Hotels, clinics, care homes and company lobbies want visitors greeted and shown to the right door when nobody is at the desk. They need a reception and guide robot: a wheeled indoor machine with a friendly head that looks at whoever speaks, a touchscreen on its chest, and no working arms. It must find its way among people and furniture, notice glass and stair edges, and return to its dock alone. An emergency stop must end all motion but leave the screen and voice running.

We sell through dealers, who repair the robots on site. They must reach battery and drives with hand tools while the painted body stays on. It is a middle-priced product, judged on its looks, and tooling must pay back on small numbers. We have welding, sheet-metal, machining and assembly shops. Nearby suppliers offer castings, mouldings, laminates, extrusions, forming, printing, springs, circuit boards and finishing.

| Target | Value |
|---|---|
| Yearly volume | 100 |
| Width, depth, height | at most 500, 560, 1,650 mm |
| Turning on the spot | within a 750 mm circle |
| Mass | at most 50 kg |
| Speed | 0.6 m/s guiding, 1.0 m/s on clear floor |
| Floor | ramps of 1 in 12, strips 5 mm high |
| Stop without power, guiding speed, down the ramp | within 0.35 m of the brakes acting |
| Tilt without falling | 10° any way |
| Screen | 13 inch or more, picture 800 to 1,250 mm high, takes a 30 N push |
| Running time | 8 h, 24 V, 78 W mean |
| Head | 50° each way, 15° up, 10° down; 50° in 1.5 s |
| Gaps at the moving head | 5 mm or less, or 12 mm or more |
| Existing dock | two 24 V contacts, 56 mm high, 84 mm apart |

**Design reasoning**

## What the floor and the visitor demand

I size the drive at the mass limit of 50 kg. A ramp of 1 in 12 then pulls with 490 N × 0.083 = 41 N. The body is tall and the footprint small, so tipping decides the base. The heavy things go low and the supports go into the corners.

| Choice | Taken | Weighed | Why it loses |
|---|---|---|---|
| Driving | two driven wheels on one axle | one steered, driven wheel | it can't turn about the middle of the base as simply, and the turning circle grows |
| Other supports | four omni wheels | four swivel casters | with 20 mm trail each sweeps 50 mm, so a contact can swing in to about 120 mm from the middle; the omni wheels stay at 150 |
| Structure | steel mast, covers hung on it | load-bearing shells | a repair inside the torso would start with taking off head and screen |
| Large covers | formed ABS sheet | injection moulding; hand-laid laminate | ten large moulds for 100 sets a year; 1,000 laminates a year by hand |
| Head pan | geared servo beside a hollow shaft | servo on the axis | it blocks the way of the head's cables |

## Keeping six wheels on the floor

Four rigid casters and two rigid driven wheels would leave the driven ones hanging over any dip. So each hub motor sits on a milled arm that rocks on a common 12 mm shaft, with 9 mm of travel down and 13 up.

A spring presses each arm with 66 N, 84 mm behind the pivot, and the axle is 92 mm behind it. The tyre gets 66 × 84/92 = 60 N from the spring, and about 96 N with motor and arm.

The pivot is only 42 mm high, so braking takes 42/92 = 0.46 N off the tyre per newton. At the brake's 41 N, 77 N remain, and the floor must give a friction of 0.53.

The 170 mm hub motors need no gearing. At 4 N m each they push with 2 × 4/0.085 = 94 N, against 41 N on the ramp. A spring-applied brake of 3.5 N m in each gives 82 N together without power.

The 4.8 kg battery stands low on the base plate, its middle 84 mm behind the axle: 24 V × 35 Ah = 840 Wh. With 85% used at 78 W it lasts 9.2 h.

## A bumper that is only the last line

The bumper slides 10 mm against 15 to 30 N and trips two optical switches at 1.5 mm. It can't absorb a robot at guiding speed. The screen stands 56 mm further forward, so a counter would meet it first and trip no switch: its lower edge needs a contact strip, or the depth camera must be shown to cover that height. The lidar, the depth camera and the ultrasonic sensors must bring the speed down to 0.1 m/s before contact. Cliff sensors at each caster and a downward sensor in front watch for stairs.

## Mast and screen

Two 25.4 mm square tubes with 1.5 mm wall carry shelves, boards, head and screen. The screen hangs on a bent 4.76 mm aluminium arm, 100 mm wide. A 30 N push at the picture's lower edge and about 2 kg of display give 10.4 N m at the front nut holes: 10,400/329 mm³ = 32 N/mm², where 5052-H32 yields at 160 or more.

## A head that turns without biting

**Pan.** A 0.4 N m servo drives 20 teeth against 60, which gives 1.2 N m. A 2 kg head of 125 mm radius has about 0.021 kg m². Reaching 60°/s in 0.2 s takes 0.11 N m. The shaft runs in two 6806 bearings with centres 19 mm apart. A lock nut clamps gear, spacers and inner rings. Both spacers between the bearings are held to one length, so the nut doesn't load the balls.

**Tilt.** The head's middle lies 66 mm above the axis. At 16° that is 20 N × 0.066 × 0.28 = 0.37 N m, against the servo's 1.6. The servo sits in a steel fork, and a bearing carries the other side.

**Fingers.** A bowl round the tilt axis fills the opening between neck and head shells. Behind the neck the collar's rim is set back, and the fork stops the head at 17.5° up. The gap there is 12 mm at 20° and would be only 11 at 21.5°; 4° less leaves 11 + 4/1.5 = 13.7 mm.

## Pieces for a hundred robots a year

| Pieces | Material, process | What it asks of the shape |
|---|---|---|
| Skirt, bumper, dome, torso and head shells, screen housing | ABS, vacuum formed, trimmed, painted | 2.5 to 3 mm walls, draft, seams at the partings |
| Bosses, tongues, trims, collar, bezels | PA12, printed from powder | no tools; they follow the shells' curves |
| Base plate, deck, walls, mast | S235, laser cut, bent or sawn, welded; the deck is screwed on | flat blanks, tabs and slots |
| Fork, battery tray and strap | DC01, bent, zinc plated | a few simple folds |
| Screen arm, head cradle | 5052, bent | wider bend radii |
| Swing arms, pivot blocks | 6061, milled | seats and outline from one side |
| Pan housing, shaft, spacers | 6061, turned | round sections, both bearing seats in one bore |
| Cross shaft, pan gear | C45 | ground; hobbed |
| Neck sleeve | 5052, spun | round cup |
| Eye windows | acrylic, draped | one even bulge, trimmed edge |

The front bosses are screwed to the mast first and the shells are bonded onto them there. The glue line takes up what frame and shell stray.

I buy motors with brakes, driver, controllers, display, servos, sensors, battery and bearings.

## Cables and the stop circuit

Leads rise through the deck and the middle of the shelves. Three pass the pan shaft's 19 mm bore to the head, with slack for turning. The motor leads leave through the hollow axles.

The stop button drops a latch that cuts wheels and servos and lets the brakes close. Only gear friction then holds the head's 0.37 N m of tilt. That it suffices isn't shown; if the head sinks, the tilt axis needs a brake or a balancing spring. The computers stay on. Motion returns only after a separate reset.

## Assembly and a dealer's repair

1. Weld the chassis; fit casters, battery tray and deck.
2. Lower the skirt and fit the bumper.
3. Screw in lidar, driver and the pre-built axle from below.
4. Slide in the battery; fit the dome.
5. Bolt on the finished mast, then front shells, collar, screen and rear shells.
6. Build neck and head; test the stop circuit.

The battery leaves through a rear hatch after five screws. The axle comes out from below after six. Both repairs leave the painted body on.

## Check against the brief

| Target | Verdict |
|---|---|
| Size | met: about 446 wide over the side panels (485 once the base is widened), 506 deep from screen to dock contacts, 1,501 high |
| Turning circle | met: about 660 mm, set by the screen's lower corners (670 with that base) |
| Mass | 40 kg estimated, 48 with ballast; to be weighed |
| Speed | planned at 0.7 and 1.0 m/s; to be tested |
| Ramp | met: 94 N against 41 N |
| 5 mm strips | to be tested; the front casters need about 78 N at 40 kg and 110 N at 50, the latter more than the 94 N of steady drive; peak torque gives 2 × 10/0.085 = 235 N, but to pass on 110 N the tyres need a friction of 110/(2 × 96 + 0.46 × 110) = 0.45 |
| Stop | 0.7²/2 × 50/(82 − 41) = 0.30 m; to be tested for grip |
| Tilt | about 20° sideways and forward, 24° backward, with the centre of mass estimated 405 mm high and 150 mm behind the front casters; to be tested |
| Screen | met: 15 inch, picture from 899 to 1,123 mm; arm at 32 of 160 N/mm² |
| Running time | 9.2 h worked out; to be tested |
| Head range | met: 60° each way, 16° up, 15° down |
| Head speed | 50° takes about 1.0 s with starting and stopping; to be tested |
| Head gaps | 3 to 4.7 mm at the bowl and 13.7 mm behind the neck at the upper hard stop, to be gauged |
| Dock | met: contacts 56 mm high, 84 mm apart |
| Glass, stair edges, return to dock | sensors and dock receiver are in the model, their performance isn't shown; sensing range against stopping distance must be worked out and all three tried before release |
| Volume and price | processes suit 100 a year; not costed |

These weak spots remain:

- A sideways push of about 50 N at the shoulder overturns the robot, and so does a forward push of about 60 N at the stop button. The casters already stand in the corners, so the base must grow by 35 mm at each side and 50 mm in front, take them with it and carry ballast up to 48 kg. The shoulder then bears 50 × 185/150 × 48/40 = 74 N and the button 60 × 200/150 × 48/40 = 96 N, to be tested.
- At 40 kg the nose lifts when the robot speeds up with about 80 N of drive, less than the steady 94. So the controller limits acceleration to 0.5 m/s², which up the ramp takes 40 × (9.81 × 0.083 + 0.5) = 53 N, and keeps peak torque for sills.
- A dead stop against a sill near 1.2 m/s could topple it, so the controller caps the speed at 1.0 m/s and keeps that for floor seen to be clear. A run against a sill must still show that the larger base stays down.
- The robot must be raised to reach the axle. At up to 48 kg that is no lift for one person, so dealers need a stand that lifts it by the base plate, locks to it and can't tip.

## Still too easy to push over

Two needs are still missed: standing up to a push, and a safe lift for repairs. The model that follows has neither the larger base with its ballast nor the stand. For the base, plate, skirt, bumper and dome have to be drawn anew round the moved casters, with a place for the ballast. For the stand, its grip on that plate has to be worked out, past a skirt that ends 25 mm above the floor. The base, its tests and the other checks left open above hold up the robot's release to visitors, the stand its release to dealers.

design.py (build123d, millimetres) builds the pieces and their assembly, and ends with product, the parts list, where each made piece names the folder of its shop programs. Its other words: bodies: what moves as one, the first standing still; joins: how the copies of a body hold; joints: a tree, each at 0 in the pose drawn; stops: copies that meet at the end of a range; couples: gears, screws, belts and cables; rolls: how it runs on the floor; springs: their two ends; cables: drawn only; order: each copy with the way it comes from, and how far; show: about six seconds of the product at work; along: threaded on before the wire is fixed; yearly: how many are made in a year; spec: the ratings, loads, sizes and flows of such a product; drives: what moves each axis; tolerances: datums, sizes and fits that matter, by piece. Part 1 of 4:

FILE: design.py
"""Reception and guide robot with a chest touchscreen. It faces -Y; its own left is +X."""

import functools
import math
from bisect import bisect
from collections import namedtuple
from itertools import accumulate

from build123d import *


# ---------------------------------------------------------------- sizes: covers of the base
BOND = 0.15  # glue line
JOINT = 0.4  # half of the gap between two covers
GROUND_CLEARANCE = 25
SKIRT_TOP, SKIRT_WALL, SKIRT_EDGE, LEDGE = 214, 3, 6, 26
SKIRT_DRAFT = 2  # for the forming tool
BASE_FRONT, BASE_REAR = -153, 270
BASE_SIDE = ((192, BASE_FRONT), (193, 40), (176, BASE_REAR))  # three points of the side's arc
CORNER_FRONT, CORNER_REAR = 48, 66
BUMPER_PROUD, BUMPER_WALL, BUMPER_BOTTOM, BUMPER_TOP, BUMPER_END, BUMPER_EDGE = 8, 2.5, 30, 106, -58, 6
BUMPER_SLIT, BUMPER_TUCK = 3, 4  # its lip stands off the skirt at the tails, and runs in under it in front
BUMPER_ROOM = (-100, BUMPER_TOP + 1.5)  # the skirt is cut away behind the bumper, to this y and z
HATCH_Z, HATCH, HATCH_SCREWS, HATCH_RAIL = 139, (164, 134, 8), (120, 120), (140, 12, 2)  # the battery's way out at the rear
HATCH_OPENING, HATCH_SLANT = (152, 55, 9), 30  # seen along the cutter, which comes so far off upright; 98 high in the clear
LENS_Z, LENS_HEIGHT, LENS_PROUD, LENS_SPAN, LENS_MIDDLE, LENS_AZIMUTH = 205, 14, 4, 86, (186, -117), 28
PANEL_WIDTH, PANEL_BOTTOM, PANEL_TOP, PANEL_CORNER, PANEL_WALL = 314, 120, 283, 30, 2
FRONT_SONARS, SONAR_DISH, PANEL_SINK = [(-126, 148), (126, 148)], 28, 1
FLOOR_SENSOR, FLOOR_SENSOR_Z, PANEL_GROOVE, PANEL_GROOVE_Z = (76, 20, 4), 149, (160, 10, 4), 131
ARCH, ARCH_HEIGHT = (-62, -42, 2, 22), 14  # the skirt's lower edge rises behind the bumper: y of its four corners
SLOT_FLOOR_DEPTH, SLOT_FLOOR_WALL = 94, 2
DOME_BOTTOM, DOME_WALL, DOME_EDGE, DOME_FLOOR = 238, 3, 4.5, 5
DOME_ROWS = (  # z, half width, depth to the front, depth to the rear, fullness in front, fullness behind
    (215, 196, 155, 269, 7.0, 5.4),
    (250, 195, 154, 267, 7.0, 5.4),
    (295, 193, 152, 263, 6.8, 5.4),
    (340, 187, 147, 250, 4.6, 4.8),
    (382, 178, 141, 223, 2.9, 3.7),
    (422, 168, 135, 184, 2.3, 2.7),
    (452, 159, 130, 148, 2.2, 2.3),
    (480, 149, 126, 116, 2.2, 2.2),
)
RING_Z, RING_SLOPE, RING_HEIGHT, RING_PROUD, RING_WIDTH = 423, 11, 12, 1, 9  # the ring rises to the rear
DOME_MOUTH = (296, 236, 100)  # width, depth, corner
RING_SPIGOT = (2, 5)  # wall and height; it stands inside the waist shells
RING_FOOT, RING_LEDGE, RING_RELIEF = 2.5, 2, 0.7  # the foot is bonded on the dome, the ledge carries the spigot all round

# ---------------------------------------------------------------- sizes: covers of the torso
TORSO_WALL = 3
PARTING_DRAFT = 2  # the half shells lean in from their parting
TORSO_ROWS = (  # z, half width, front, rear, fullness in front and behind, swell of the arm, its half depth
    (370, 172, 137, 150, 2.3, 2.3, 0, 40),
    (405, 167, 135, 146, 2.3, 2.3, 0, 40),
    (435, 162, 134, 141, 2.3, 2.3, 0, 40),
    (470, 152, 133, 134, 2.3, 2.3, 0, 40),
    (520, 148, 135, 129, 2.3, 2.3, 0, 40),
    (595, 156, 141, 130, 2.35, 2.25, 0, 40),
    (678, 166, 148, 135, 2.45, 2.2, 0, 40),
    (750, 175, 153, 139, 2.55, 2.2, 0, 40),
    (795, 182, 155, 143, 2.65, 2.2, 10, 42),
    (855, 187, 155, 146, 2.65, 2.25, 23, 52),
    (910, 188, 153, 148, 2.6, 2.3, 29, 60),
    (980, 190, 149, 149, 2.5, 2.35, 33, 66),
    (1045, 190, 143, 147, 2.5, 2.4, 31, 68),
    (1100, 188, 136, 143, 2.45, 2.45, 25, 66),
    (1148, 181, 128, 138, 2.3, 2.5, 19, 60),
    (1181, 168, 120, 133, 2.1, 2.6, 16, 54),
    (1204, 148, 103, 128, 2.0, 2.8, 5, 42),
    (1223, 121, 79, 123, 2.0, 3.0, 0, 42),
    (1243, 92, 53, 110, 2.0, 3.0, 0, 42),
    (1262, 64, 29, 95, 2.0, 3.0, 0, 42),
)
WAIST_SPAN, CHEST_SPAN = (376, 786), (650, 1258)
BELT_Z, BELT_DIP, BELT_TAB, BELT_CORNERS = 755, 678, (92, 80), (16, 24)
REAR_BELT_Z = 735  # this seam rises like the waist ring, so that the rear waist shell slides out by itself
TRIM_WIDTH, TRIM_PROUD, TRIM_FOOT, TRIM_FLARE = 7, 2, 36, 505  # the strips lie on the shells, as a formed wall takes no groove
SHOULDER_TRIM = (132, 158)
NECKLINE_FRONT = ((57, 1189), (113, 1207, 45), (119, 1232))  # under the collar
NECKLINE_REAR = ((45, 1234), (88, 1230), (112, 1224), (126, 1216, 12))  # just below the collar's lip, so that the back shell slides out under it
LINING, TONGUE_Y, WAIST_TONGUE, CHEST_TONGUE = 2.5, (-14, 8), (450, 745), (770, 1135)  # tongues and feet that are bonded inside the shells
NICHE_HALF, NICHE_TOP, NICHE_BOTTOM, NICHE_BACK, NICHE_WALL = 57, 1180, 1085, -104, 2
ARM_PANEL = ((0, 1160), (31, 1146), (48, 1085), (48, 1000), (32, 910), (0, 874))  # y, z round one half of the frame
ARM_FRAME, ARM_FRAME_PROUD, ARM_PANEL_WALL = 8, 3, 1.5
MAGNET, MAGNET_Y, MAGNET_Z, MAGNET_HOLE, MAGNET_PLATE, MAGNET_PAD = (10, 3), -16, (1075, 945), 11.5, 18, 0.4  # hold the side panels
WINDOW_WIDTH, WINDOW_TOP, WINDOW_FRAME, WINDOW_PROUD = 138, 457, 9, 4
SIGHT_WIDTH, SIGHT_TOP = 100, 452  # opening behind the window

# ---------------------------------------------------------------- sizes: collar, head, screen
NECK_Y = -6
COLLAR_ROWS = (  # z on the axis, slope, half width, half depth, centre y, fullness
    (1208, 13, 130, 121, -2, 2.5),
    (1226, 19, 129, 120, -2, 2.5),
    (1245, 14, 103, 98, 5, 2.2),
)
COLLAR_WALL, COLLAR_LAP, WELL_Y, WELL_RADIUS, WELL_WALL, WELL_DROP = 2.5, 7, 5, 88, 1.6, 2
WELL_STRETCH, COLLAR_TOP = 5, 1260  # behind the neck the rim is set back and level, so that a finger keeps its room when the head looks up
CAMERA_Z, CAMERA_D = 1201, 13
HEAD_Z, HEAD_WALL = 1376, 2.5
HEAD_HALF, HEAD_FRONT, HEAD_REAR, HEAD_UP, HEAD_DOWN = 125, 113, 119, 125, 125
HEAD_FULLNESS = {"across": 2.1, "brow": 2.25, "chin": 2.9, "crown": 2.0, "nape": 2.1}
EAR_X, EAR_D, EAR_RING, EAR_RISE = 116, 100, (66, 77), (7, 13)
CHIN_Z, NAPE = 1269, ((66, 1268), (38, 1281))
CROWN_LINE = ((42, 1464), (60, 1484))
CROWN_LAP, CROWN_TONGUE = (172, 276, 78), (20, 1437)  # under both head shells; the lap's plan level with the head's top, the tongue's width and lower end
EYE_X, EYE_Z, EYE_TURN, EYE_SIZE, EYE_HOLE = 52, 1370, 23, (59, 67, 25), (67, 79, 30)
EYE_SINK, EYE_DEPTH, EYE_BULGE, EYE_WALL = 3, 16, 125, 2
EYE_BEVEL = ((-0.5, -8), (10, 3))  # offset from the window and height, at foot and top; it ends in a land of 1 or more beside the face shell
BROW_X, BROW_Z, BROW_SIZE = 55, 1430, (6, 21)
MOUTH_Z, MOUTH_SIZE = 1305, (34, 11)
SCREEN_SIZE, SCREEN_PICTURE, SCREEN_CORNER, SCREEN_DEPTH, SCREEN_WALL = (368, 285), (314, 232), 7, 20, 2.5
SCREEN_CENTRE, SCREEN_LEAN, VESA = (0, -186.5, 1011), 15, 75  # VESA 75, M4
BORDER_WINDOWS, BORDER_WINDOW = [(-168, 32), (173, 134)], (7, 3.5)  # light sensor and status lamp, in the black border of the glass

# ---------------------------------------------------------------- sizes: the inside
PLATE, SHEET, LIGHT_SHEET, THIN_SHEET = 4.76, 3.04, 1.9, 1.52  # stock gauges
CLEAR = {3: 3.4, 4: 4.5, 5: 5.5, 6: 6.6}  # clearance holes, ISO 273 medium
PITCH = {3: 0.5, 4: 0.7, 5: 0.8, 6: 1.0}
CLINCH = {4: (5.4, 7.9, 2), 5: (6.4, 8.7, 2), 6: (8.7, 11, 4)}  # self-clinching nuts: hole, body, height

WHEEL_D, WHEEL_WIDTH, TRACK, AXLE_Y, AXLE_D, AXLE_FLAT = 170, 45, 320, 52, 15, 6.5
AXLE_Z, AXLE_THREAD, AXLE_WASHER = WHEEL_D / 2, (12, 1.25, 11), (13, 24, 2.5)  # M12 x 1.25 and its length
AXLE_CLAMP, CLAMP_SCREWS, CLAMP_GAP = (25, 38, 7.94), [(0, 13), (0, -13)], 0.5  # the plate lies on the axle's flat and stays clear of the arm
CASTER_D, CASTER_WIDTH, CASTER_HEIGHT, CASTER_SLEEVE = 60, 26, 88, (9, 28)  # omni wheels need no room to swivel, so they stand right in the corners
CASTERS = [(side * 150, y) for y in (-120, 210) for side in (1, -1)]
CHEEK_WIDTH, CHEEK_NOSE, CHEEK_TAB, CHEEK_SLOT, CHEEK_OUT = 36, 11, 20, 5, (CASTER_SLEEVE[1] + SHEET) / 2
FLOOR_TOP, FLOOR_HALF, FLOOR_SPAN = CASTER_HEIGHT + PLATE, 178, (-149, 258)
BUMPER_TRAVEL, BUMPER_TRIP, SLIDE_PLAY = 10, 1.5, 0.3
CARRIER_Y, CARRIER_BAND, CARRIER_APRON, CARRIER_SHELF = FLOOR_SPAN[0] - BUMPER_TRAVEL, (186, 66, 98), 40, (18, 8)  # band: half width, bottom, top; shelf: depth, thickness
GUIDE_X, GUIDE_Y, GUIDE, CARRIER_ARM = 115, -128, (12, 25, 3), (24, -72)  # guide: shank, head, its height; arm: width, rear end
RETURN_X, RETURN_Z, RETURN_PEG, RETURN_TONGUE, RETURN_NOTCH = 88, CASTER_HEIGHT + PLATE / 2, (7.8, 8), (6.4, 9), 17
RETURN_D, RETURN_WIRE, RETURN_COILS, RETURN_FREE, RETURN_FITTED = 10, 0.8, 7, 40, 30  # the bumper's two springs: 15 N at rest, 30 N at the end
SWITCH_X, SWITCH_Y, SWITCH_HOLES, SWITCH_SLOT = 58, -122, [(9.5, 0), (-9.5, 0)], (5, 9)
VANE, VANE_DROP = (2, 9), 3  # thickness and height; its top below the carrier's shelf. It reaches past the slot's mouth, near which the beam crosses
DECK_TOP = SKIRT_TOP - SKIRT_WALL
DECK_Z, DECK_SPAN = DECK_TOP - PLATE, (-132, 230)
WALL_X, WALL_SPAN, WALL_FLANGE, WALL_HOLE_X = 100, (-58, 162), 76, 85
PIVOT_Y, PIVOT_Z, PIVOT_D, BUSH_D, BUSH_FLANGE, BUSH_LENGTH = -40, 42, 12, 16, 2, 12  # so low that the tyre keeps its grip at rated torque, braking too
SWING_X, SWING_THICK, SWING_TOP, SWING_STEP, SWING_HEEL, SWING_REAR = 102.5, 28, 108, 70, 54, AXLE_Y + AXLE_FLAT - CLAMP_GAP
SWING_MIDDLE = SWING_X + SWING_THICK / 2
SWING_OUTLINE = ((-55, 57, 14), (-55, 27, 14), (-34, 27, 12), (30, SWING_HEEL, 20), (SWING_REAR, SWING_HEEL, 2), (SWING_REAR, SWING_TOP, 1), (28, SWING_TOP, 3), (24, SWING_STEP, 9), (-14, SWING_STEP, 20))
SHAFT_HALF = SWING_X + SWING_THICK + BUSH_FLANGE + 0.3
BLOCK_THICK, BLOCK_STEM, BLOCK_FOOT, BLOCK_EAR, BLOCK_HOLES = 20, 30, 74, 10, 62
BLOCK_X = SWING_X - BUSH_FLANGE - 0.1 - BLOCK_THICK / 2
BUFFER_D, BUFFER_HEIGHT, BUFFER_STUD, BUMP_Y, SPRING_Y = 20, 10, 6, 0, 44
DROOP_Z, DROOP_WIDTH, DROOP_LEG, DROOP_BEND, DROOP_SCREWS = 35, 30, 55, 6.35, [(28, SPRING_Y), (-28, SPRING_Y)]
DROOP_WASHER = (5.3, 10, 1)  # with it the screws end inside the base plate, under the closed battery tray
SPRING_D, SPRING_WIRE, SPRING_COILS, SPRING_FREE, SPRING_FITTED, SPRING_POCKET = 24, 2.5, 9, 100, 85, (25, 4)  # 4.4 N/mm and 66 N: more would lift the casters at a start or a stop
SPRING_Z = SWING_TOP - SPRING_POCKET[1]
SEAT_HEIGHT, SEAT_SPIGOT = DECK_Z - SPRING_Z - SPRING_FITTED, (18, 8)
BATTERY, BATTERY_Y, BATTERY_PAD, STRAP_WIDTH, STRAP_FOOT = (140, 200, 85), 136, 2, 40, 20
BATTERY_Z = FLOOR_TOP + THIN_SHEET
BATTERY_SCREWS = [(0, BATTERY_Y + side * (BATTERY[1] / 2 + 13)) for side in (1, -1)]
KEEPER = (9, 16, 4)  # shank, head, height
DRIVER_Y, DRIVER_HOLES = 155, (50, 140)  # the driver hangs under the base plate
FLOOR_WAYS = [(side * x, y) for x, y in ((22, 0), (60, -90), (162, -70), (162, 161)) for side in (1, -1)]  # for the leads of driver, bumper switches and cliff sensors
LIDAR_Y, LIDAR_HEAD, LIDAR_HOLES, LIDAR_BODY, LIDAR_DEPTH = -92, 56, 56, 70, 22
CLIFF_SENSOR, CLIFF_HOLES, CLIFF_LENS, CLIFF_LEAN = (31, 20, 11), [(12.7, 3), (-12.7, 3)], (4, 28), 30  # each sees the floor 37 beyond its caster and 22 outside it
FLOOR_EYES, DOCK_RECEIVER = (-20, 20), (0, 56, 12)
SONARS, SONAR_FACE, SONAR_D = [(-99, 140), (99, 140)], 19, 16
MAIN_SWITCH, CHARGE_SOCKET, CONTACTS = (-99, 180, 19), (99, 180, 16), [(-42, 56), (42, 56)]  # x, z, thread
CONTACT_FACE, CONTACT_SHANK, CONTACT_KEY, CONTACT_PIN = (24, 7), 8, 8.5, (3, 6, 3.5)  # pin: diameter, length, depth in the head
CONTACT_WASHER, CONTACT_WAVE, CONTACT_LUG, CONTACT_DISC = (8.4, 16, 1.6), 0.6, (4.3, 16, 1), (4.3, 9, 1)
CONTACT_DEPTH = SKIRT_WALL + CONTACT_WASHER[2] + CONTACT_WAVE  # the lug is clamped on the shank's end; only a wave washer presses on the plastic
SKIRT_SCREWS = [(side * x, y) for x, y in ((178, -40), (176, 60), (168, 180)) for side in (1, -1)]
DECK_SCREWS = [(side * WALL_HOLE_X, y) for y in (100, 148) for side in (1, -1)]
MAST_BOLTS = [(side * WALL_HOLE_X, y) for y in (-42, 58) for side in (1, -1)]
MAST_DOWELS, DOWEL, KEY_WAY = [(60, -40), (-60, -40)], (6, 16), 16
DOME_POSTS, DOME_RESTS, DOME_POST = [(138, 0), (-138, 0), (60, 97), (-60, 97)], [(110, 212), (-110, 212)], 25  # the dome's tail lies on two more posts
DOME_FLOOR_TOP, DOME_FLOOR_OPENING = DECK_TOP + DOME_POST + DOME_FLOOR, (248, 138, 20, 0, 8)
CABLE_WAY = (96, 56, 14, 0, 8)  # width, depth, corner, x, y

MAST_X, TUBE, TUBE_WALL, MAST_TOP = 100, 25.4, 1.5, 1128
MAST_FOOT = DECK_TOP + PLATE
TOP_PLATE_TOP = MAST_TOP + PLATE
SHELVES, SHELF_Y, SHELF_FLANGE, BOSS_X, BOSS_D = (490, 653, 830, 1040), 98, 24, 70, 14
FRONT_BOSS_Z, REAR_BOSS_Z = [z + 12 for z in SHELVES], [z - 12 for z in SHELVES]
BOSS_FOOT, BOSS_WEB = (44, 24, 8), (4, 14, 7)  # web: from, to, thickness
PANEL_Y = TUBE / 2
PANEL_BACK = PANEL_Y + SHEET
LOWER_PANEL_Z, COMPUTER_Z, UPPER_PANEL_Z, PANEL_SPAN = 570, 742, 935, 212  # power board, fuses and computer face the rear shells; a driver passes under each panel
POWER_BOARD, POWER_HOLES, BOARD, BOARD_POST = (190, 118), (160, 108), 2, 8
COMPUTER_HOLES, SPEAKER_X, SPEAKER_Z, SPEAKER_HOLES = (156, 60), 44, 935, 124
DEPTH_CAMERA_Z, DEPTH_CAMERA_HOLES, DEPTH_CAMERA, DEPTH_LENSES, HOOD = 434, 45, (90, 25, 25), 27, 10
STOP_Z, STOP_D = 980, 22  # 22 mm panel hole, IEC 60947-5-1
BUTTON_Z = (935, 895)  # reset and brake release
ARM_WIDTH, ARM_SHEET, ARM_BEND, ARM_END, SCREEN_LEAD_Z, SCREEN_LEAD_Y = 100, PLATE, 6.35, -38, 1101, 98
ARM_SCREWS = [(side * 38, y) for y in (-67, -48) for side in (1, -1)]

BEARING = (30, 42, 7)  # 6806
BEARING_SPACER, HOUSING_D, HOUSING_LIP, HOUSING_SPIGOT, HOUSING_BORE = 12, 58, 3, (41, 2.5), 38
HOUSING_HEIGHT = HOUSING_LIP + 2 * BEARING[2] + BEARING_SPACER
HOUSING_TOP = TOP_PLATE_TOP + HOUSING_HEIGHT
CAP_FLAT = 29  # from the pan axis, towards the servo
HOUSING_SCREWS = [(25 * math.sin(math.radians(a)), -25 * math.cos(math.radians(a))) for a in (78, -78, 150, -150)]  # the first two are the hard stops
MODULE, GEAR_TEETH, PINION_TEETH, BACKLASH, GEAR_FACE, GEAR_HUB, PINION_FACE, PINION_HUB = 1, 60, 20, 0.08, 8, (46, 10), 10, (15, 8)
KEY, KEY_DEPTHS = (12, 4), (2.5, 1.8)  # DIN 6885 A, 4 x 4 x 12; its ways in shaft and hub
GEAR_TOP = TOP_PLATE_TOP + HOUSING_LIP - BEARING_SPACER
PINION_Y = NECK_Y + MODULE * (GEAR_TEETH + PINION_TEETH) / 2
SERVO, SERVO_HOLES, SERVO_SHAFT, HORN = (24, 46, 35), [(x, y) for x in (8, -8) for y in (16, 30)], 6, (20, 7, 14)
HORN_PILOT = (6, 1.5)
NECK_D, NECK_WALL, NECK_TOP, NECK_HEIGHT, NECK_CORNER = 112, 1.52, 1286, 88, 8
PAN_SHAFT_D, PAN_BORE, PAN_SHOULDER, PAN_SPIGOT, PAN_SCREWS, STOP_PIN_Z = 38.1, 19.05, 35, (23, 1.2), 29, 4.5
TOP_WAYS = [(60, 10), (-60, 10)]  # for cables, with the same bush as the pan shaft's bore
PAN_NUT, PAN_THREAD, PAN_RELIEF = (45, 38, 7), (1.5, 9), (27.7, 2.5)  # lock nut KM6 on M30 x 1.5: pitch and length; the relief's diameter and width
GEAR_BOTTOM = GEAR_TOP - GEAR_FACE - GEAR_HUB[1]
PAN_JOURNAL, KEY_Z = HOUSING_TOP - GEAR_BOTTOM + PAN_THREAD[1], (GEAR_TOP + GEAR_BOTTOM) / 2 - HOUSING_TOP
PAN_UPPER = NECK_TOP - NECK_WALL - HOUSING_TOP
WELL_POSTS, WELL_POST = [(66, -26), (-66, -26), (48, 46), (-48, 46)], 70
WELL_FLOOR = TOP_PLATE_TOP + WELL_POST
TILT_Z, FORK_X, CRADLE_Y, CRADLE_SPAN = 1310, 33, -46, (1312, 1446)
CRADLE_X, CRADLE_BACK = FORK_X + HORN[1], CRADLE_Y + SHEET
TILT_RANGE, TILT_OVERRUN = (-16, 15), 1.5  # up and down; the cradle meets the fork so much further on
IDLER, IDLER_FLANGE, IDLER_SHOULDER, PRESS_FIT = (5, 13, 4), (15, 1), 10, 0.01  # F695
IDLER_FIT = 0.015  # its seat is 13 M6
SHROUD, SHROUD_Y, SHROUD_WALL, SHROUD_RIM = (64.5, 79.5, 2.4), NECK_Y - 2, 2, ((66, 1292), (36, 1306, 20))  # half width, radius and fullness: it keeps 3 to 4 inside the edges of the head's shells
SHROUD_HEM = ((-72, 1254.5), (-56, 1253.5), (-35, 1259.5), (-6, 1266.5), (23, 1262), (44, 1257.5), (60, 1258))  # y, z: the lower edge ends in a land of 1.5 round the sleeve
CHIN_BOSS, FOREHEAD_BOSS = (6, 1338, (22, 16, 7)), (14, 1437, (42, 16, 7))  # x and z of the screws, and the foot
FACE_SCREWS = [(side * x, z) for x, z, _ in (CHIN_BOSS, FOREHEAD_BOSS) for side in (1, -1)]
REAR_HEAD_Z, HEAD_BOSS_D, HEAD_POST = (1346, 1437), 10, 100
EYE_GLASS, EYE_BOARD, EYE_HOLES, EYE_LIFT, EYE_SEAT = (64, 77, 3.3), (66, 94, 1.6), (58, 86), 3, EYE_DEPTH + 3.5  # 3.5 inch module, upright; its active area is 52.6 x 70.1
SMALL_BOSS, SMALL_PILOT, SMALL_CLEAR = 6, (1.7, 5.6), 2.6  # for tapping screws of 2.2
POWER_PLUGS = {
    "brakes": (-84, -40), "status": (-62.75, -46), "cord": (-36, -50), "dock": (-18, -50), "battery": (20, -50), "drive": (42, -50), "switch": (-25, -9),
    "buttons": (-84, 22), "navigation": (-63, 51), "computer": (-26, 51), "head": (13, 51), "pan": (48, 51),
}
HEAD_PLUGS = {"supply": (24, -20), "servo": (-24, -20), "left eye": (-24, -3), "right eye": (24, -3), "left ear": (-24, 14), "right ear": (24, 14), "microphones": (0, 32)}
HEAD_BOARD, HEAD_HOLES, HEAD_BOARD_Z = (68, 76), (58, 66), 1389
MIC_Z, MIC_BOARD, MIC_CIRCLE, MIC_DUCT, MIC_GASKET, MIC_GAP = 1491, (52, 1.6), 34, 2, (3, 9, 1.5), 1  # the gaskets are squeezed by a third
MIC_SCREWS = [(22 * math.cos(math.radians(a)), 22 * math.sin(math.radians(a))) for a in (90, 195, 345)]  # uneven, so that the array fits one way only


# ---------------------------------------------------------------- helpers: sculpted surfaces
BOTTOM = (Align.CENTER, Align.CENTER, Align.MIN)
TOP = (Align.CENTER, Align.CENTER, Align.MAX)
FAR = 400


def tan(degrees):
    return math.tan(math.radians(degrees))


def faired(rows, blend):
    """The sizes at any height: straight from row to row, with each corner blended over a share of the step."""
    rates = [[(v - u) / (b[0] - a[0]) for u, v in zip(a[1:], b[1:])] for a, b in zip(rows, rows[1:])]

    @functools.cache
    def sizes(z):
        values = [v + rate * (z - rows[0][0]) for v, rate in zip(rows[0][1:], rates[0])]
        for below, row, above, before, after in zip(rows, rows[1:], rows[2:], rates, rates[1:]):
            over = blend * (above[0] - below[0]) / 2
            t = (z - row[0]) / over
            past = over * (t * (1 + math.erf(t / math.sqrt(2))) / 2 + math.exp(-t * t / 2) / math.sqrt(2 * math.pi))
            values = [v + (q - p) * past for v, p, q in zip(values, before, after)]
        return values

    return sizes


dome_sizes, torso_sizes = faired(DOME_ROWS, 0.55), faired(TORSO_ROWS, 0.55)


def oval(turn, across, deep, fullness):
    """A point of an oval: fullness 2 is an ellipse, 6 nearly square."""
    c, s = math.cos(turn), math.sin(turn)
    r = (abs(c) ** fullness + abs(s) ** fullness) ** (-1 / fullness)
    return across * r * c, deep * r * s


def drafted(depth, size):
    """The share of its size that a half shell keeps at this depth from its parting."""
    return 1 - tan(PARTING_DRAFT) * (math.hypot(depth, 2) - 2) * math.exp(-abs(depth) / 60) / size


def dome_point(turn, z):
    half, front, rear, full_front, full_rear = dome_sizes(z)
    return (*(oval(turn, half, rear, full_rear) if math.sin(turn) > 0 else oval(turn, half, front, full_front)), z)


def torso_point(turn, z):
    half, front, rear, full_front, full_rear, swell, arm = torso_sizes(z)
    x, y = oval(turn, half, rear, full_rear) if math.sin(turn) > 0 else oval(turn, half, front, full_front)
    return (x + swell * math.exp(-((y / arm) ** 4)) * x / half) * drafted(y, half), y, z


def head_point(turn, x):
    """Lofted from ear to ear, as (y, z, x); the outline turns into a circle at each ear."""
    rear, up = math.cos(turn) > 0, math.sin(turn) > 0
    fullness = HEAD_FULLNESS[("crown" if up else "nape") if rear else ("brow" if up else "chin")]
    y, z = oval(turn, HEAD_REAR if rear else HEAD_FRONT, HEAD_UP if up else HEAD_DOWN, fullness)
    round_share, n = (x / HEAD_HALF) ** 4, HEAD_FULLNESS["across"]
    size = (1 - abs(x / HEAD_HALF) ** n) ** (1 / n)
    size = (1 - abs(x / HEAD_HALF / drafted(y * size, HEAD_HALF)) ** n) ** (1 / n)
    y, z = (size * (v * (1 - round_share) + HEAD_UP * u * round_share) for v, u in ((y, math.cos(turn)), (z, math.sin(turn))))
    return NECK_Y + y, HEAD_Z + z * drafted(y, HEAD_UP), x


def inset(point, turn, level, wall):
    """The point that lies one wall inside the surface, at the same level."""
    at = level
    for _ in range(5 if wall else 1):
        a, b, c, d = (Vector(point(turn + i, at + j)) for i, j in ((0.01, 0), (-0.01, 0), (0, 0.2), (0, -0.2)))
        normal = (a - b).cross(c - d).normalized()
        spot, at = Vector(point(turn, at)) - normal * wall, level + wall * normal.Z
    return Vector(spot.X, spot.Y, level)


def lofted(point, levels, count, wall, start, plane=Plane.XY):
    rings = [[plane.from_local_coords(inset(point, start + 2 * math.pi * k / count, level, wall)) for k in range(count)] for level in levels]
    return Solid.make_loft([Wire([Edge.make_spline(ring, periodic=True, parameters=list(range(count + 1)))]) for ring in rings])


def spaced(point, turn, first, last, count):
    """Levels at even steps along the surface, and closer toward both ends."""
    fine = [first + (last - first) * k / 400 for k in range(401)]
    run = [0, *accumulate(math.dist(point(turn, a), point(turn, b)) for a, b in zip(fine, fine[1:]))]
    shares = [k / count - math.sin(2 * math.pi * k / count) / 10 for k in range(1, count)]
    return [first, *(fine[bisect(run, share * run[-1])] for share in shares), last]


@functools.cache
def dome_body(wall=0):
    return lofted(dome_point, spaced(dome_point, 1, DOME_BOTTOM - 8 - wall, 470 + wall, 10), 48, wall, 1.3)


@functools.cache
def waist_body(wall=0):
    return lofted(torso_point, spaced(torso_point, 0, WAIST_SPAN[0] - wall, WAIST_SPAN[1] + wall, 15), 60, wall, math.pi / 2)


@functools.cache
def chest_body(wall=0):
    return lofted(torso_point, spaced(torso_point, 0, CHEST_SPAN[0] - wall, CHEST_SPAN[1] - wall / 2, 25), 60, wall, math.pi / 2)


@functools.cache
def head_body(wall=0):
    reach = EAR_X + 2 + wall / 4
    return lofted(head_point, spaced(head_point, 0, -reach, reach, 16), 36, wall, 0.6, Plane.YZ)


def through_y(face, y0, y1):
    """An outline drawn as (x, z), run from y0 to y1."""
    return extrude(Plane.XZ.offset(-y0) * face, amount=y1 - y0, dir=(0, 1, 0), mode=Mode.PRIVATE)


def through_x(face, x0, x1):
    """An outline drawn as (y, z), run from x0 to x1."""
    return extrude(Plane.YZ.offset(x0) * face, amount=x1 - x0, dir=(1, 0, 0), mode=Mode.PRIVATE)


def outline(*corners):
    """A closed outline through corners (u, v) or (u, v, radius)."""
    face = Face(Wire.make_polygon([c[:2] for c in corners]))
    for c in (c for c in corners if len(c) > 2):
        face = face.fillet_2d(c[2], [min(face.vertices(), key=lambda v: math.dist((v.X, v.Y), c[:2]))])
    return face if face.normal_at().Z > 0 else -face


def both_sides(*half):
    """A symmetric outline from its +u half."""
    return outline(*half, *((-c[0], *c[1:]) for c in reversed(half)))


def rounded(width, height, radius, u=0, v=0):
    return both_sides((width / 2, -height / 2, radius), (width / 2, height / 2, radius)).moved(Location((u, v)))


def grown(face, amount):
    result = Face(face.outer_wire().offset_2d(amount)) if amount else face
    return result if result.normal_at().Z > 0 else -result


def discs(holes):
    return [Face(Wire.make_circle(d / 2, Plane((u, v, 0)))) for u, v, d in holes]


def block(x, y, z):
    return Solid.make_box(x[1] - x[0], y[1] - y[0], z[1] - z[0], Plane((x[0], y[0], z[0])))


def rod(d, start, way, length):
    return Solid.make_cylinder(d / 2, length, Plane(start, z_dir=way))


Hole = namedtuple("Hole", "at along d depth thread reamed blind", defaults=(0, False, False))  # thread: the length that is tapped, all of it if as deep as the hole; blind: a plain hole that ends in the drill's point


def bores(holes):
    """The room that drilled, tapped and reamed holes take; a blind tapped hole runs on at the core size and ends in the drill's point."""
    solids = []
    for hole in holes:
        plane = Plane(hole.at, z_dir=hole.along)
        solids.append(Solid.make_cylinder(hole.d / 2, (hole.thread or hole.depth) + 1, plane.offset(-1)))
        if hole.blind or 0 < hole.thread < hole.depth:
            core = (hole.d - (0 if hole.blind else PITCH[hole.d])) / 2
            solids += [Solid.make_cylinder(core, hole.depth, plane), Solid.make_cone(core, 0, core * tan(31), plane.offset(hole.depth))]
    return solids


def tapped(size, spots, z, depth):
    """Through threads, drilled down from the height z."""
    return [Hole((x, y, z), (0, 0, -1), size, depth, depth) for x, y in spots]


def passing(size, spots, z, depth):
    """Clearance holes, drilled down from the height z."""
    return [Hole((x, y, z), (0, 0, -1), CLEAR[size], depth) for x, y in spots]


def clinched(size, spots, z, depth):
    """Holes for self-clinching nuts, drilled down from the height z."""
    return [Hole((x, y, z), (0, 0, -1), CLINCH[size][0], depth) for x, y in spots]


def corners(width, height, u=0, v=0):
    return [(u + i * width / 2, v + j * height / 2) for j in (1, -1) for i in (1, -1)]


def sloping(z, slope):
    """A plane that rises to the rear."""
    return Plane((0, 0, z), x_dir=(1, 0, 0), z_dir=(0, -tan(slope), 1))


def slab(plane, low, high):
    return block((-FAR, FAR), (-FAR, FAR), (low, high)).moved(plane.location)


def ring_slab(low, high):
    return slab(sloping(RING_Z, RING_SLOPE), low, high)


def rear_belt():
    return sloping(REAR_BELT_Z, RING_SLOPE)


def patch(body, outer, inner, *regions):
    """The part of a surface's wall, between two depths, that lies in all the regions."""
    with BuildPart(mode=Mode.PRIVATE) as wall:
        add(regions[0])
        for region in regions[1:]:
            add(region, mode=Mode.INTERSECT)
        add(body(outer), mode=Mode.INTERSECT)
        add(body(inner), mode=Mode.SUBTRACT)
    return wall.part


def mirrored(part):
    with BuildPart() as other:
        add(part.mirror(Plane.YZ))
    return other.part


def surface_at(point, x, z, side, wall=0):
    """The point of a torso or dome surface at x, z on its front (-1) or rear (+1), and the normal there."""
    low, high = 0, math.pi
    for _ in range(30):
        turn = (low + high) / 2
        low, high = (turn, high) if inset(point, side * turn, z, wall).X > x else (low, turn)
    a, b, c, d = (inset(point, side * turn + i, z + j, wall) for i, j in ((0.01, 0), (-0.01, 0), (0, 0.5), (0, -0.5)))
    return inset(point, side * turn, z, wall), (a - b).cross(c - d).normalized()


# ---------------------------------------------------------------- covers of the base
@functools.cache
def base_plan():
    """The skirt's outline at its top."""
    front, _, rear = BASE_SIDE
    sides = [Edge.make_three_point_arc(*((s * x, y) for x, y in BASE_SIDE)) for s in (1, -1)]
    face = Face(Wire([*sides, *(Edge.make_line((-x, y), (x, y)) for x, y in (front, rear))]))
    for y, radius in ((BASE_FRONT, CORNER_FRONT), (BASE_REAR, CORNER_REAR)):
        face = face.fillet_2d(radius, [v for v in face.vertices() if abs(v.Y - y) < 1e-3])
    return face if face.normal_at().Z > 0 else -face


def tub(proud, low, high, edge=0):
    """The skirt's drafted form, so much proud of its face, between two heights."""
    with BuildPart(mode=Mode.PRIVATE) as form:
        foot = grown(base_plan(), proud + (SKIRT_TOP - low) * tan(SKIRT_DRAFT))
        extrude(Plane.XY.offset(low) * foot, amount=high - low, taper=SKIRT_DRAFT)
        if edge:
            fillet(form.faces().sort_by(Axis.Z)[-1].edges(), edge)
    return form.part


def skirt_face(side, x, z, proud=0):
    """A plane on the skirt's flat front (-1) or rear (+1), its Z pointing outward and its Y up."""
    y = (BASE_FRONT if side < 0 else BASE_REAR) + side * ((SKIRT_TOP - z) * tan(SKIRT_DRAFT) + proud)
    return Plane((x, y, z), x_dir=(-side, 0, 0), z_dir=(0, side, tan(SKIRT_DRAFT)))


def ledge_opening():
    return grown(base_plan(), -LEDGE)


def skirt_holes():
    """For sensors, sockets, leads and the screws of hatch and ledge"""
    rear = [DOCK_RECEIVER, *((*spot, SONAR_D) for spot in SONARS), *((*spot, CLEAR[4]) for spot in corners(*HATCH_SCREWS, 0, HATCH_Z))]
    rear += [(x, z, d + 0.5) for x, z, d in (MAIN_SWITCH, CHARGE_SOCKET, *((*spot, CONTACT_SHANK) for spot in CONTACTS))]
    rear += [(x, z + CONTACT_KEY, CLEAR[3]) for x, z in CONTACTS]
    front = [*((*spot, SONAR_D) for spot in FRONT_SONARS), *((x, FLOOR_SENSOR_Z, SONAR_D) for x in FLOOR_EYES)]
    walls = [(skirt_face(side, x, z), d) for side, spots in ((1, rear), (-1, front)) for x, z, d in spots]
    holes = [Hole(tuple(face.origin), tuple(-face.z_dir), d, SKIRT_WALL + 1) for face, d in walls]
    start, way = lens_plane().offset(9).origin, -lens_plane().z_dir
    holes += [Hole((side * start.X, start.Y, start.Z), (side * way.X, way.Y, 0), 4, 14) for side in (1, -1)]
    return holes + passing(4, SKIRT_SCREWS, SKIRT_TOP, SKIRT_WALL + 1)


def hatch_cut():
    """Square to the cutter, in the middle of the wall."""
    return Plane(skirt_face(1, 0, HATCH_Z, -SKIRT_WALL / 2).origin, x_dir=(1, 0, 0), z_dir=(0, tan(HATCH_SLANT), 1))


def make_skirt():
    with BuildPart() as skirt:
        add(tub(0, GROUND_CLEARANCE, SKIRT_TOP, SKIRT_EDGE))
        add(tub(-SKIRT_WALL, GROUND_CLEARANCE - 1, SKIRT_TOP - SKIRT_WALL, SKIRT_EDGE - SKIRT_WALL), mode=Mode.SUBTRACT)
        extrude(Plane.XY.offset(SKIRT_TOP + 1) * ledge_opening(), amount=-10, mode=Mode.SUBTRACT)
        extrude(hatch_cut() * rounded(*HATCH_OPENING), amount=70, both=True, mode=Mode.SUBTRACT)
        add(through_x(outline(*zip(ARCH, (GROUND_CLEARANCE + rise for rise in (-1, ARCH_HEIGHT, ARCH_HEIGHT, -1)))), -FAR, FAR), mode=Mode.SUBTRACT)
        add(block((-FAR, FAR), (-FAR, BUMPER_ROOM[0]), (0, BUMPER_ROOM[1])), mode=Mode.SUBTRACT)
        add(bores(skirt_holes()), mode=Mode.SUBTRACT)
    return skirt.part


def make_battery_hatch():
    """Lies on the skirt's rear"""
    with BuildPart() as hatch:
        with BuildSketch():
            RectangleRounded(*HATCH)
            with GridLocations(*HATCH_SCREWS, 2, 2):
                Circle(2.5, mode=Mode.SUBTRACT)
        extrude(amount=PANEL_WALL)
    return hatch.part


def hatch_rail_holes():
    return tapped(4, [(side * HATCH_SCREWS[0] / 2, 0) for side in (1, -1)], PLATE, PLATE)


def make_hatch_rail():
    """Bonded inside the skirt, it takes two screws of the hatch"""
    with BuildPart() as rail:
        with BuildSketch():
            RectangleRounded(*HATCH_RAIL)
        extrude(amount=PLATE)
        add(bores(hatch_rail_holes()), mode=Mode.SUBTRACT)
    return rail.part


def bumper_opening():
    return grown(base_plan(), BUMPER_SLIT + (SKIRT_TOP - BUMPER_TOP) * tan(SKIRT_DRAFT)).moved(Location((0, BUMPER_TUCK)))


def make_bumper():
    with BuildPart() as bumper:
        add(tub(BUMPER_PROUD, BUMPER_BOTTOM, BUMPER_TOP, BUMPER_EDGE))
        add(tub(BUMPER_PROUD - BUMPER_WALL, BUMPER_BOTTOM - 1, BUMPER_TOP - BUMPER_WALL, BUMPER_EDGE - BUMPER_WALL), mode=Mode.SUBTRACT)
        extrude(Plane.XY.offset(BUMPER_TOP + 1) * bumper_opening(), amount=-12, mode=Mode.SUBTRACT)
        split(bisect_by=Plane.XZ.offset(-BUMPER_END))
    return bumper.part


def lens_plane():
    a = math.radians(LENS_AZIMUTH)
    return Plane((*LENS_MIDDLE, LENS_Z), x_dir=(math.sin(a), math.cos(a), 0), z_dir=(math.cos(a), -math.sin(a), 0))


def round_corner(proud, back, span, height):
    """A band with round ends that wraps the skirt's left front corner."""
    with BuildPart(mode=Mode.PRIVATE) as band:
        with BuildSketch(lens_plane()):
            SlotOverall(span, height)
        extrude(amount=40, both=True)
        add(tub(proud, LENS_Z - 20, LENS_Z + 20), mode=Mode.INTERSECT)
        add(tub(back, LENS_Z - 21, LENS_Z + 21), mode=Mode.SUBTRACT)
    return band.part


@functools.cache
def make_left_corner_lens():
    with BuildPart() as lens:
        add(round_corner(LENS_PROUD, BOND, LENS_SPAN, LENS_HEIGHT))
        add(round_corner(2.4, -1, LENS_SPAN - 10, 7), mode=Mode.SUBTRACT)  # room for the LED strip
    return lens.part


def make_right_corner_lens():
    return mirrored(make_left_corner_lens())


@functools.cache
def make_left_led_strip():
    return round_corner(2, BOND, LENS_SPAN - 12, 6)


def make_right_led_strip():
    return mirrored(make_left_led_strip())


def lower_panel_outline():
    """Drawn from the skirt's top edge down."""
    return both_sides((PANEL_WIDTH / 2, 0), (PANEL_WIDTH / 2, PANEL_BOTTOM - SKIRT_TOP, PANEL_CORNER))


def lower_panel_openings():
    return [rounded(*FLOOR_SENSOR, 0, FLOOR_SENSOR_Z - SKIRT_TOP), *discs([(x, z - SKIRT_TOP, SONAR_D + 0.5) for x, z in FRONT_SONARS])]


def lower_panel_recesses():
    """A groove along its lower edge, and a dish round each sonar."""
    return [rounded(*PANEL_GROOVE, 0, PANEL_GROOVE_Z - SKIRT_TOP), *discs([(x, z - SKIRT_TOP, SONAR_DISH) for x, z in FRONT_SONARS])]


def make_lower_sensor_panel():
    with BuildPart() as panel:
        with BuildSketch():
            add(lower_panel_outline())
            add(lower_panel_openings(), mode=Mode.SUBTRACT)
        extrude(amount=PANEL_WALL)
        with BuildSketch(Plane.XY.offset(PANEL_WALL)):
            add(lower_panel_recesses())
        extrude(amount=-PANEL_SINK, mode=Mode.SUBTRACT)
    return panel.part


def make_slot_floor():
    with BuildPart() as floor:
        with BuildSketch():
            add(both_sides((PANEL_WIDTH / 2, BASE_FRONT - PANEL_WALL, 2), (PANEL_WIDTH / 2, BASE_FRONT + SLOT_FLOOR_DEPTH, 10)))
            with Locations((0, LIDAR_Y)):
                Circle(LIDAR_HEAD / 2 + 2, mode=Mode.SUBTRACT)
        extrude(amount=SLOT_FLOOR_WALL)
    return floor.part


def upper_panel_outline():
    return both_sides((PANEL_WIDTH / 2, DOME_BOTTOM), (PANEL_WIDTH / 2, PANEL_TOP, PANEL_CORNER))


def make_upper_sensor_panel():
    with BuildPart() as panel:
        add(patch(dome_body, -BOND - PANEL_WALL, -BOND, through_y(upper_panel_outline(), -FAR, 0)))
    return panel.part


def dome_form(wall):
    with BuildPart(mode=Mode.PRIVATE) as form:
        add(dome_body(wall))
        add(ring_slab(-wall, FAR), mode=Mode.SUBTRACT)
        fillet(form.faces().filter_by(GeomType.PLANE).sort_by(Axis.Z)[-1].edges(), DOME_EDGE - wall)
    return form.part


def make_dome():
    with BuildPart() as dome:
        add(dome_form(0))
        add(dome_form(DOME_WALL), mode=Mode.SUBTRACT)
        split(bisect_by=Plane.XY.offset(DOME_BOTTOM))
        extrude(Plane.XY.offset(DOME_BOTTOM + 100) * rounded(*DOME_MOUTH), amount=FAR, mode=Mode.SUBTRACT)
    return dome.part


def make_waist_ring():
    (wall, rise), inside, under = RING_SPIGOT, TORSO_WALL + JOINT, RING_HEIGHT - RING_LEDGE
    with BuildPart() as ring:
        add(dome_body(-RING_PROUD) & ring_slab(BOND, RING_HEIGHT))
        add(waist_body(inside) & ring_slab(under + 1, RING_HEIGHT + rise))  # spigot
        add(dome_body(DOME_WALL) & ring_slab(RING_FOOT, under), mode=Mode.SUBTRACT)  # cored from inside
        add(dome_body(RING_WIDTH - RING_PROUD) & ring_slab(-1, RING_FOOT + 1), mode=Mode.SUBTRACT)
        add(waist_body(inside + wall) & ring_slab(under - 1, RING_HEIGHT + rise + 1), mode=Mode.SUBTRACT)
        add(patch(dome_body, -RING_PROUD - 1, DOME_EDGE, ring_slab(-1, RING_RELIEF)), mode=Mode.SUBTRACT)  # it stands clear of the dome's rounded edge
        part = ring.part
    with BuildPart() as level:  # it lies flat in its own frame
        add(sloping(RING_Z, RING_SLOPE).to_local_coords(part))
    return level.part


# ---------------------------------------------------------------- covers of the torso
def above_belt(shift=0):
    """All that lies above the belt seam, seen from the front."""
    (upper, lower), (small, large) = BELT_TAB, BELT_CORNERS
    return grown(both_sides((lower, BELT_DIP, large), (upper, BELT_Z, small), (FAR, BELT_Z), (FAR, 1600)), shift)


def chest_opening():
    return both_sides((NICHE_HALF, NICHE_BOTTOM, 9), *NECKLINE_FRONT, (NECKLINE_FRONT[-1][0], 1600))


def back_opening():
    return both_sides(*NECKLINE_REAR, (FAR, NECKLINE_REAR[-1][1]), (FAR, 1600))


def sight_opening():
    return both_sides((SIGHT_WIDTH / 2, 300), (SIGHT_WIDTH / 2, SIGHT_TOP, 9))


def screw_wells(heights):
    """Holes as (x, z, diameter)"""
    return [(side * BOSS_X, z, 9) for z in heights for side in (1, -1)]


def back_holes():
    """Screw wells, the holes of the three buttons and two speaker grilles"""
    grille = [(0, 0), *((r * math.cos(2 * math.pi * k / n), r * math.sin(2 * math.pi * k / n)) for r, n in ((11, 6), (22, 12)) for k in range(n))]
    return [*screw_wells(REAR_BOSS_Z[2:]), (0, STOP_Z, STOP_D + 0.4), *((0, z, MAIN_SWITCH[2] + 0.6) for z in BUTTON_Z), *((side * SPEAKER_X + x, SPEAKER_Z + z, 4) for side in (1, -1) for x, z in grille)]


@functools.cache
def magnet_seats():
    """Planes on the chest under the side panels, Z pointing outward"""
    hits = [max(chest_body().find_intersection_points(Axis((0, MAGNET_Y, z), (1, 0, 0))), key=lambda hit: hit[0].X) for z in MAGNET_Z]
    return [Plane((side * spot.X, spot.Y, spot.Z), z_dir=(side * normal.X, normal.Y, normal.Z)) for side in (1, -1) for spot, normal in hits]


def magnet_holes():
    return [Hole(tuple(seat.origin), tuple(-seat.z_dir), MAGNET_HOLE, TORSO_WALL + 1) for seat in magnet_seats()]


def make_magnet_plate():
    """Bonded inside the chest, behind a magnet's hole"""
    with BuildPart() as plate:
        Cylinder(MAGNET_PLATE / 2, THIN_SHEET, align=BOTTOM)
    return plate.part


def make_chest_shell():
    with BuildPart() as shell:
        add(patch(chest_body, 0, TORSO_WALL, through_y(above_belt(-JOINT) - chest_opening(), -FAR, -JOINT)))
        add(bores(magnet_holes()), mode=Mode.SUBTRACT)
    return shell.part


def make_back_shell():
    with BuildPart() as shell:
        area = both_sides((FAR - 1, 700), (FAR - 1, 1500)) - back_opening() - discs(back_holes())
        add(patch(chest_body, 0, TORSO_WALL, through_y(area, JOINT, FAR), slab(rear_belt(), JOINT, 2 * FAR)))
    return shell.part


def make_front_waist_shell():
    with BuildPart() as shell:
        area = both_sides((FAR - 1, 380), (FAR - 1, 780)) - above_belt(JOINT) - sight_opening()
        add(patch(waist_body, 0, TORSO_WALL, through_y(area, -FAR, -JOINT), ring_slab(RING_HEIGHT + JOINT, FAR)))
    return shell.part


def make_rear_waist_shell():
    with BuildPart() as shell:
        area = both_sides((FAR - 1, 380), (FAR - 1, 780)) - discs(screw_wells(REAR_BOSS_Z[:2]))
        add(patch(waist_body, 0, TORSO_WALL, through_y(area, JOINT, FAR), ring_slab(RING_HEIGHT + JOINT, FAR), slab(rear_belt(), -FAR, -JOINT)))
    return shell.part


def seam_tongue(body, span, clear=()):
    """Bonded inside a front shell's edge; the rear shell slides over it and lies flush"""
    with BuildPart() as tongue:
        area = Sketch([rounded(TONGUE_Y[1] - TONGUE_Y[0], span[1] - span[0], 6, sum(TONGUE_Y) / 2, sum(span) / 2)]) - discs(clear)
        add(patch(body, TORSO_WALL + BOND, TORSO_WALL + BOND + LINING, through_x(area, 0, FAR)))
    return tongue.part


@functools.cache
def make_left_waist_tongue():
    return seam_tongue(waist_body, WAIST_TONGUE)


def make_right_waist_tongue():
    return mirrored(make_left_waist_tongue())

@functools.cache
def make_left_chest_tongue():
    return seam_tongue(chest_body, CHEST_TONGUE, [(MAGNET_Y, z, MAGNET_PLATE + 3) for z in MAGNET_Z])


def make_right_chest_tongue():
    return mirrored(make_left_chest_tongue())


def make_belt_trim():
    """Covers the joint of chest and waist shells."""
    half = TRIM_WIDTH / 2
    with BuildPart() as trim:
        belt = (above_belt(half) - above_belt(-half)) & both_sides((220, 600), (220, 800))
        add(patch(waist_body, -TRIM_PROUD, -BOND, through_y(belt.face(), -FAR, -half - JOINT)))
    return trim.part


def make_centre_trim():
    half = TRIM_WIDTH / 2
    with BuildPart() as trim:
        add(patch(waist_body, -TRIM_PROUD, -BOND, block((-half, half), (-FAR, 0), (WINDOW_TOP + WINDOW_FRAME + BOND, BELT_DIP - half - BOND))))
    return trim.part


@functools.cache
def make_left_side_trim():
    half = TRIM_WIDTH / 2
    with BuildPart() as trim:
        strip = both_sides((TRIM_FOOT / 2 + 14, 400), (half, TRIM_FLARE - 20, 150), (half, BELT_Z + half))
        add(patch(waist_body, -TRIM_PROUD, -BOND, through_x(strip, 0, FAR), ring_slab(RING_HEIGHT + JOINT, FAR)))
    return trim.part


def make_right_side_trim():
    return mirrored(make_left_side_trim())


def make_shoulder_trim():
    with BuildPart() as trim:
        add(patch(chest_body, -TRIM_PROUD, -BOND, block(SHOULDER_TRIM, (-TRIM_WIDTH / 2, TRIM_WIDTH / 2), (1180, 1250))))
    return trim.part


@functools.cache
def arm_outline(shrink=0):
    top, *flank, bottom = ARM_PANEL
    spots = [(top[0], top[1] - shrink), *((y - shrink, z) for y, z in flank), (bottom[0], bottom[1] + shrink)]
    return Face(Wire([Edge.make_spline(spots + [(-y, z) for y, z in spots[-2:0:-1]], periodic=True)]))


@functools.cache
def make_left_arm_frame():
    with BuildPart() as frame:
        add(patch(chest_body, -ARM_FRAME_PROUD, -BOND, through_x(arm_outline() - arm_outline(ARM_FRAME), 0, FAR)))
    return frame.part


def make_right_arm_frame():
    return mirrored(make_left_arm_frame())


@functools.cache
def make_left_arm_panel():
    with BuildPart() as panel:
        add(patch(chest_body, -BOND - ARM_PANEL_WALL, -BOND, through_x(arm_outline(ARM_FRAME + BOND), 0, FAR)))
        add([rod(MAGNET[0], seat.offset(-MAGNET_PAD).origin, seat.z_dir, MAGNET_PAD + 0.8) for seat in magnet_seats()[:2]])  # flat pads for the magnets
    return panel.part


def make_right_arm_panel():
    return mirrored(make_left_arm_panel())


def window_outline(more):
    return both_sides((WINDOW_WIDTH / 2 + more, 380), (WINDOW_WIDTH / 2 + more, WINDOW_TOP + more, max(more, 1)))


def make_window_surround():
    with BuildPart() as surround:
        area = window_outline(WINDOW_FRAME) - window_outline(0)
        add(patch(waist_body, -WINDOW_PROUD, -BOND, through_y(area, -FAR, 0), ring_slab(RING_HEIGHT + JOINT, FAR)))
    return surround.part


def make_depth_camera_window():
    with BuildPart() as pane:
        add(patch(waist_body, -TRIM_PROUD, -BOND, through_y(window_outline(-JOINT), -FAR, 0), ring_slab(RING_HEIGHT + JOINT, FAR)))
    return pane.part


def make_camera_hood():
    """Black foam round the projector, pressed against the pane: it keeps the pane's reflection out of the two lenses"""
    with BuildPart() as hood:
        with BuildSketch():
            RectangleRounded(32, DEPTH_CAMERA[1], 8)
            RectangleRounded(22, 15, 3, mode=Mode.SUBTRACT)
        extrude(amount=HOOD)
    return hood.part


def make_niche():
    """The recess under the collar from which the screen's arm comes."""
    half = NICHE_HALF - BOND
    with BuildPart() as niche:
        add(through_y(both_sides((half, NICHE_BOTTOM + BOND, 9), (half, NICHE_TOP)), -FAR, NICHE_BACK + NICHE_WALL))
        add(chest_body(), mode=Mode.INTERSECT)
        room = both_sides((half - NICHE_WALL, NICHE_BOTTOM + NICHE_WALL, 7), (half - NICHE_WALL, NICHE_TOP - NICHE_WALL))
        add(through_y(room, -FAR, NICHE_BACK), mode=Mode.SUBTRACT)
        add(through_y(rounded(ARM_WIDTH + 3, ARM_SHEET + CLINCH[5][2] + 3, 1, 0, TOP_PLATE_TOP + (ARM_SHEET + CLINCH[5][2]) / 2), -FAR, 0), mode=Mode.SUBTRACT)
        add(rod(18, (0, NICHE_BACK - 1, SCREEN_LEAD_Z), (0, 1, 0), 6), mode=Mode.SUBTRACT)
    return niche.part


# ---------------------------------------------------------------- collar
def collar_body(wall, lifts):
    wires = []
    for (z, slope, across, deep, centre, fullness), lift in zip(COLLAR_ROWS, lifts):
        ring = (oval(2 * math.pi * k / 32 + math.pi / 2, across - wall, deep - wall, fullness) for k in range(32))
        wires.append(Wire([Edge.make_spline([(x, y + centre, z + lift + (y + centre) * tan(slope)) for x, y in ring], periodic=True, parameters=list(range(33)))]))
    return Solid.make_loft(wires, ruled=True) - slab(Plane.XY.offset(COLLAR_TOP), lifts[-1], FAR)


def well_plan(more=0):
    with BuildSketch(mode=Mode.PRIVATE) as plan:
        with Locations((0, WELL_Y + WELL_STRETCH / 2)):
            SlotCenterToCenter(WELL_STRETCH, 2 * (WELL_RADIUS + more), rotation=90)
    return plan.face()


def make_collar():
    with BuildPart() as collar:
        add(collar_body(0, (0, 0, 0)))
        add(collar_body(COLLAR_WALL, (-1.5, -1, -WELL_DROP)), mode=Mode.SUBTRACT)
        add(prism(well_plan(), MAST_TOP, TILT_Z), mode=Mode.SUBTRACT)
        add(chest_body(-JOINT) & slab(sloping(*COLLAR_ROWS[1][:2]), -FAR, COLLAR_LAP), mode=Mode.SUBTRACT)
        add(rod(CAMERA_D + BOND, (0, -FAR, CAMERA_Z), (0, 1, 0), FAR - 50), mode=Mode.SUBTRACT)
    return collar.part


def make_collar_well():
    with BuildPart() as well:
        add(prism(well_plan(WELL_WALL), WELL_FLOOR, TILT_Z))
        add(prism(well_plan(), WELL_FLOOR + 2, TILT_Z), mode=Mode.SUBTRACT)
        add(slab(sloping(COLLAR_ROWS[-1][0] - WELL_DROP, COLLAR_ROWS[-1][1]), -BOND, FAR), mode=Mode.SUBTRACT)
        add(slab(Plane.XY.offset(COLLAR_TOP - WELL_DROP), -BOND, FAR), mode=Mode.SUBTRACT)
        with Locations((0, NECK_Y, WELL_FLOOR)):
            Cylinder(NECK_D / 2 + 2.5, 20, mode=Mode.SUBTRACT)
        with Locations(*((x, y, WELL_FLOOR) for x, y in WELL_POSTS)):
            Cylinder(CLEAR[4] / 2, 20, mode=Mode.SUBTRACT)
    return well.part


# ---------------------------------------------------------------- covers of the head
def crown_opening(more=0):
    (x0, z0), (x1, z1) = CROWN_LINE
    return grown(both_sides((x0, z0, 22), (x1, z1, 16), (EAR_X + 30, z1), (EAR_X + 30, 1600)), more)


def nape_opening():
    (x0, z0), (x1, z1) = NAPE
    return both_sides((x0 + 28, z0 - 40), (x0 + 28, z0 - 13), (x1, z1, 30))


def eye_hole(side, more=0):
    width, height, corner = EYE_HOLE
    return rounded(width + 2 * more, height + 2 * more, corner + more, side * EYE_X, EYE_Z)


def brow_slot(side, more=0):
    width, height = (v + 2 * more for v in BROW_SIZE)
    return rounded(width, height, width / 2 - 0.5, side * BROW_X, BROW_Z)


def mouth_slot(more=0):
    width, height = MOUTH_SIZE
    ends = (-width / 2, MOUTH_Z), (width / 2, MOUTH_Z)
    face = Face(Wire([Edge.make_line(*ends), Edge.make_three_point_arc(ends[1], (0, MOUTH_Z - height), ends[0])]))
    return grown(face.fillet_2d(1.7, face.vertices()), more)


def face_openings():
    return [eye_hole(1), eye_hole(-1), brow_slot(1), brow_slot(-1), mouth_slot()]


def rear_head_holes():
    return [(0, z, 9) for z in REAR_HEAD_Z]


def head_area():
    return both_sides((EAR_X, CHIN_Z), (EAR_X, 1550)) - crown_opening()


def make_face_shell():
    with BuildPart() as shell:
        add(patch(head_body, 0, HEAD_WALL, through_y(head_area() - face_openings(), -FAR, NECK_Y - JOINT / 2)))
    return shell.part


def make_rear_head_shell():
    with BuildPart() as shell:
        add(patch(head_body, 0, HEAD_WALL, through_y(head_area() - nape_opening() - discs(rear_head_holes()), NECK_Y + JOINT / 2, FAR)))
    return shell.part


def mic_ports():
    return corners(MIC_CIRCLE / math.sqrt(2), MIC_CIRCLE / math.sqrt(2))


def crown_lap():
    """The reach of the crown's lap and tongue. It fans out from the head's centre, so that the lap's edge is square to its skin"""
    width, end = CROWN_TONGUE
    with BuildPart(mode=Mode.PRIVATE) as lap:
        loft([Plane((0, NECK_Y, HEAD_Z + share * HEAD_UP)) * rounded(*(share * size for size in CROWN_LAP)) for share in (0.5, 1)], ruled=True)
        add(through_x(rounded(width, HEAD_UP, 6, NECK_Y, end + HEAD_UP / 2), -FAR, FAR))
    return lap.part
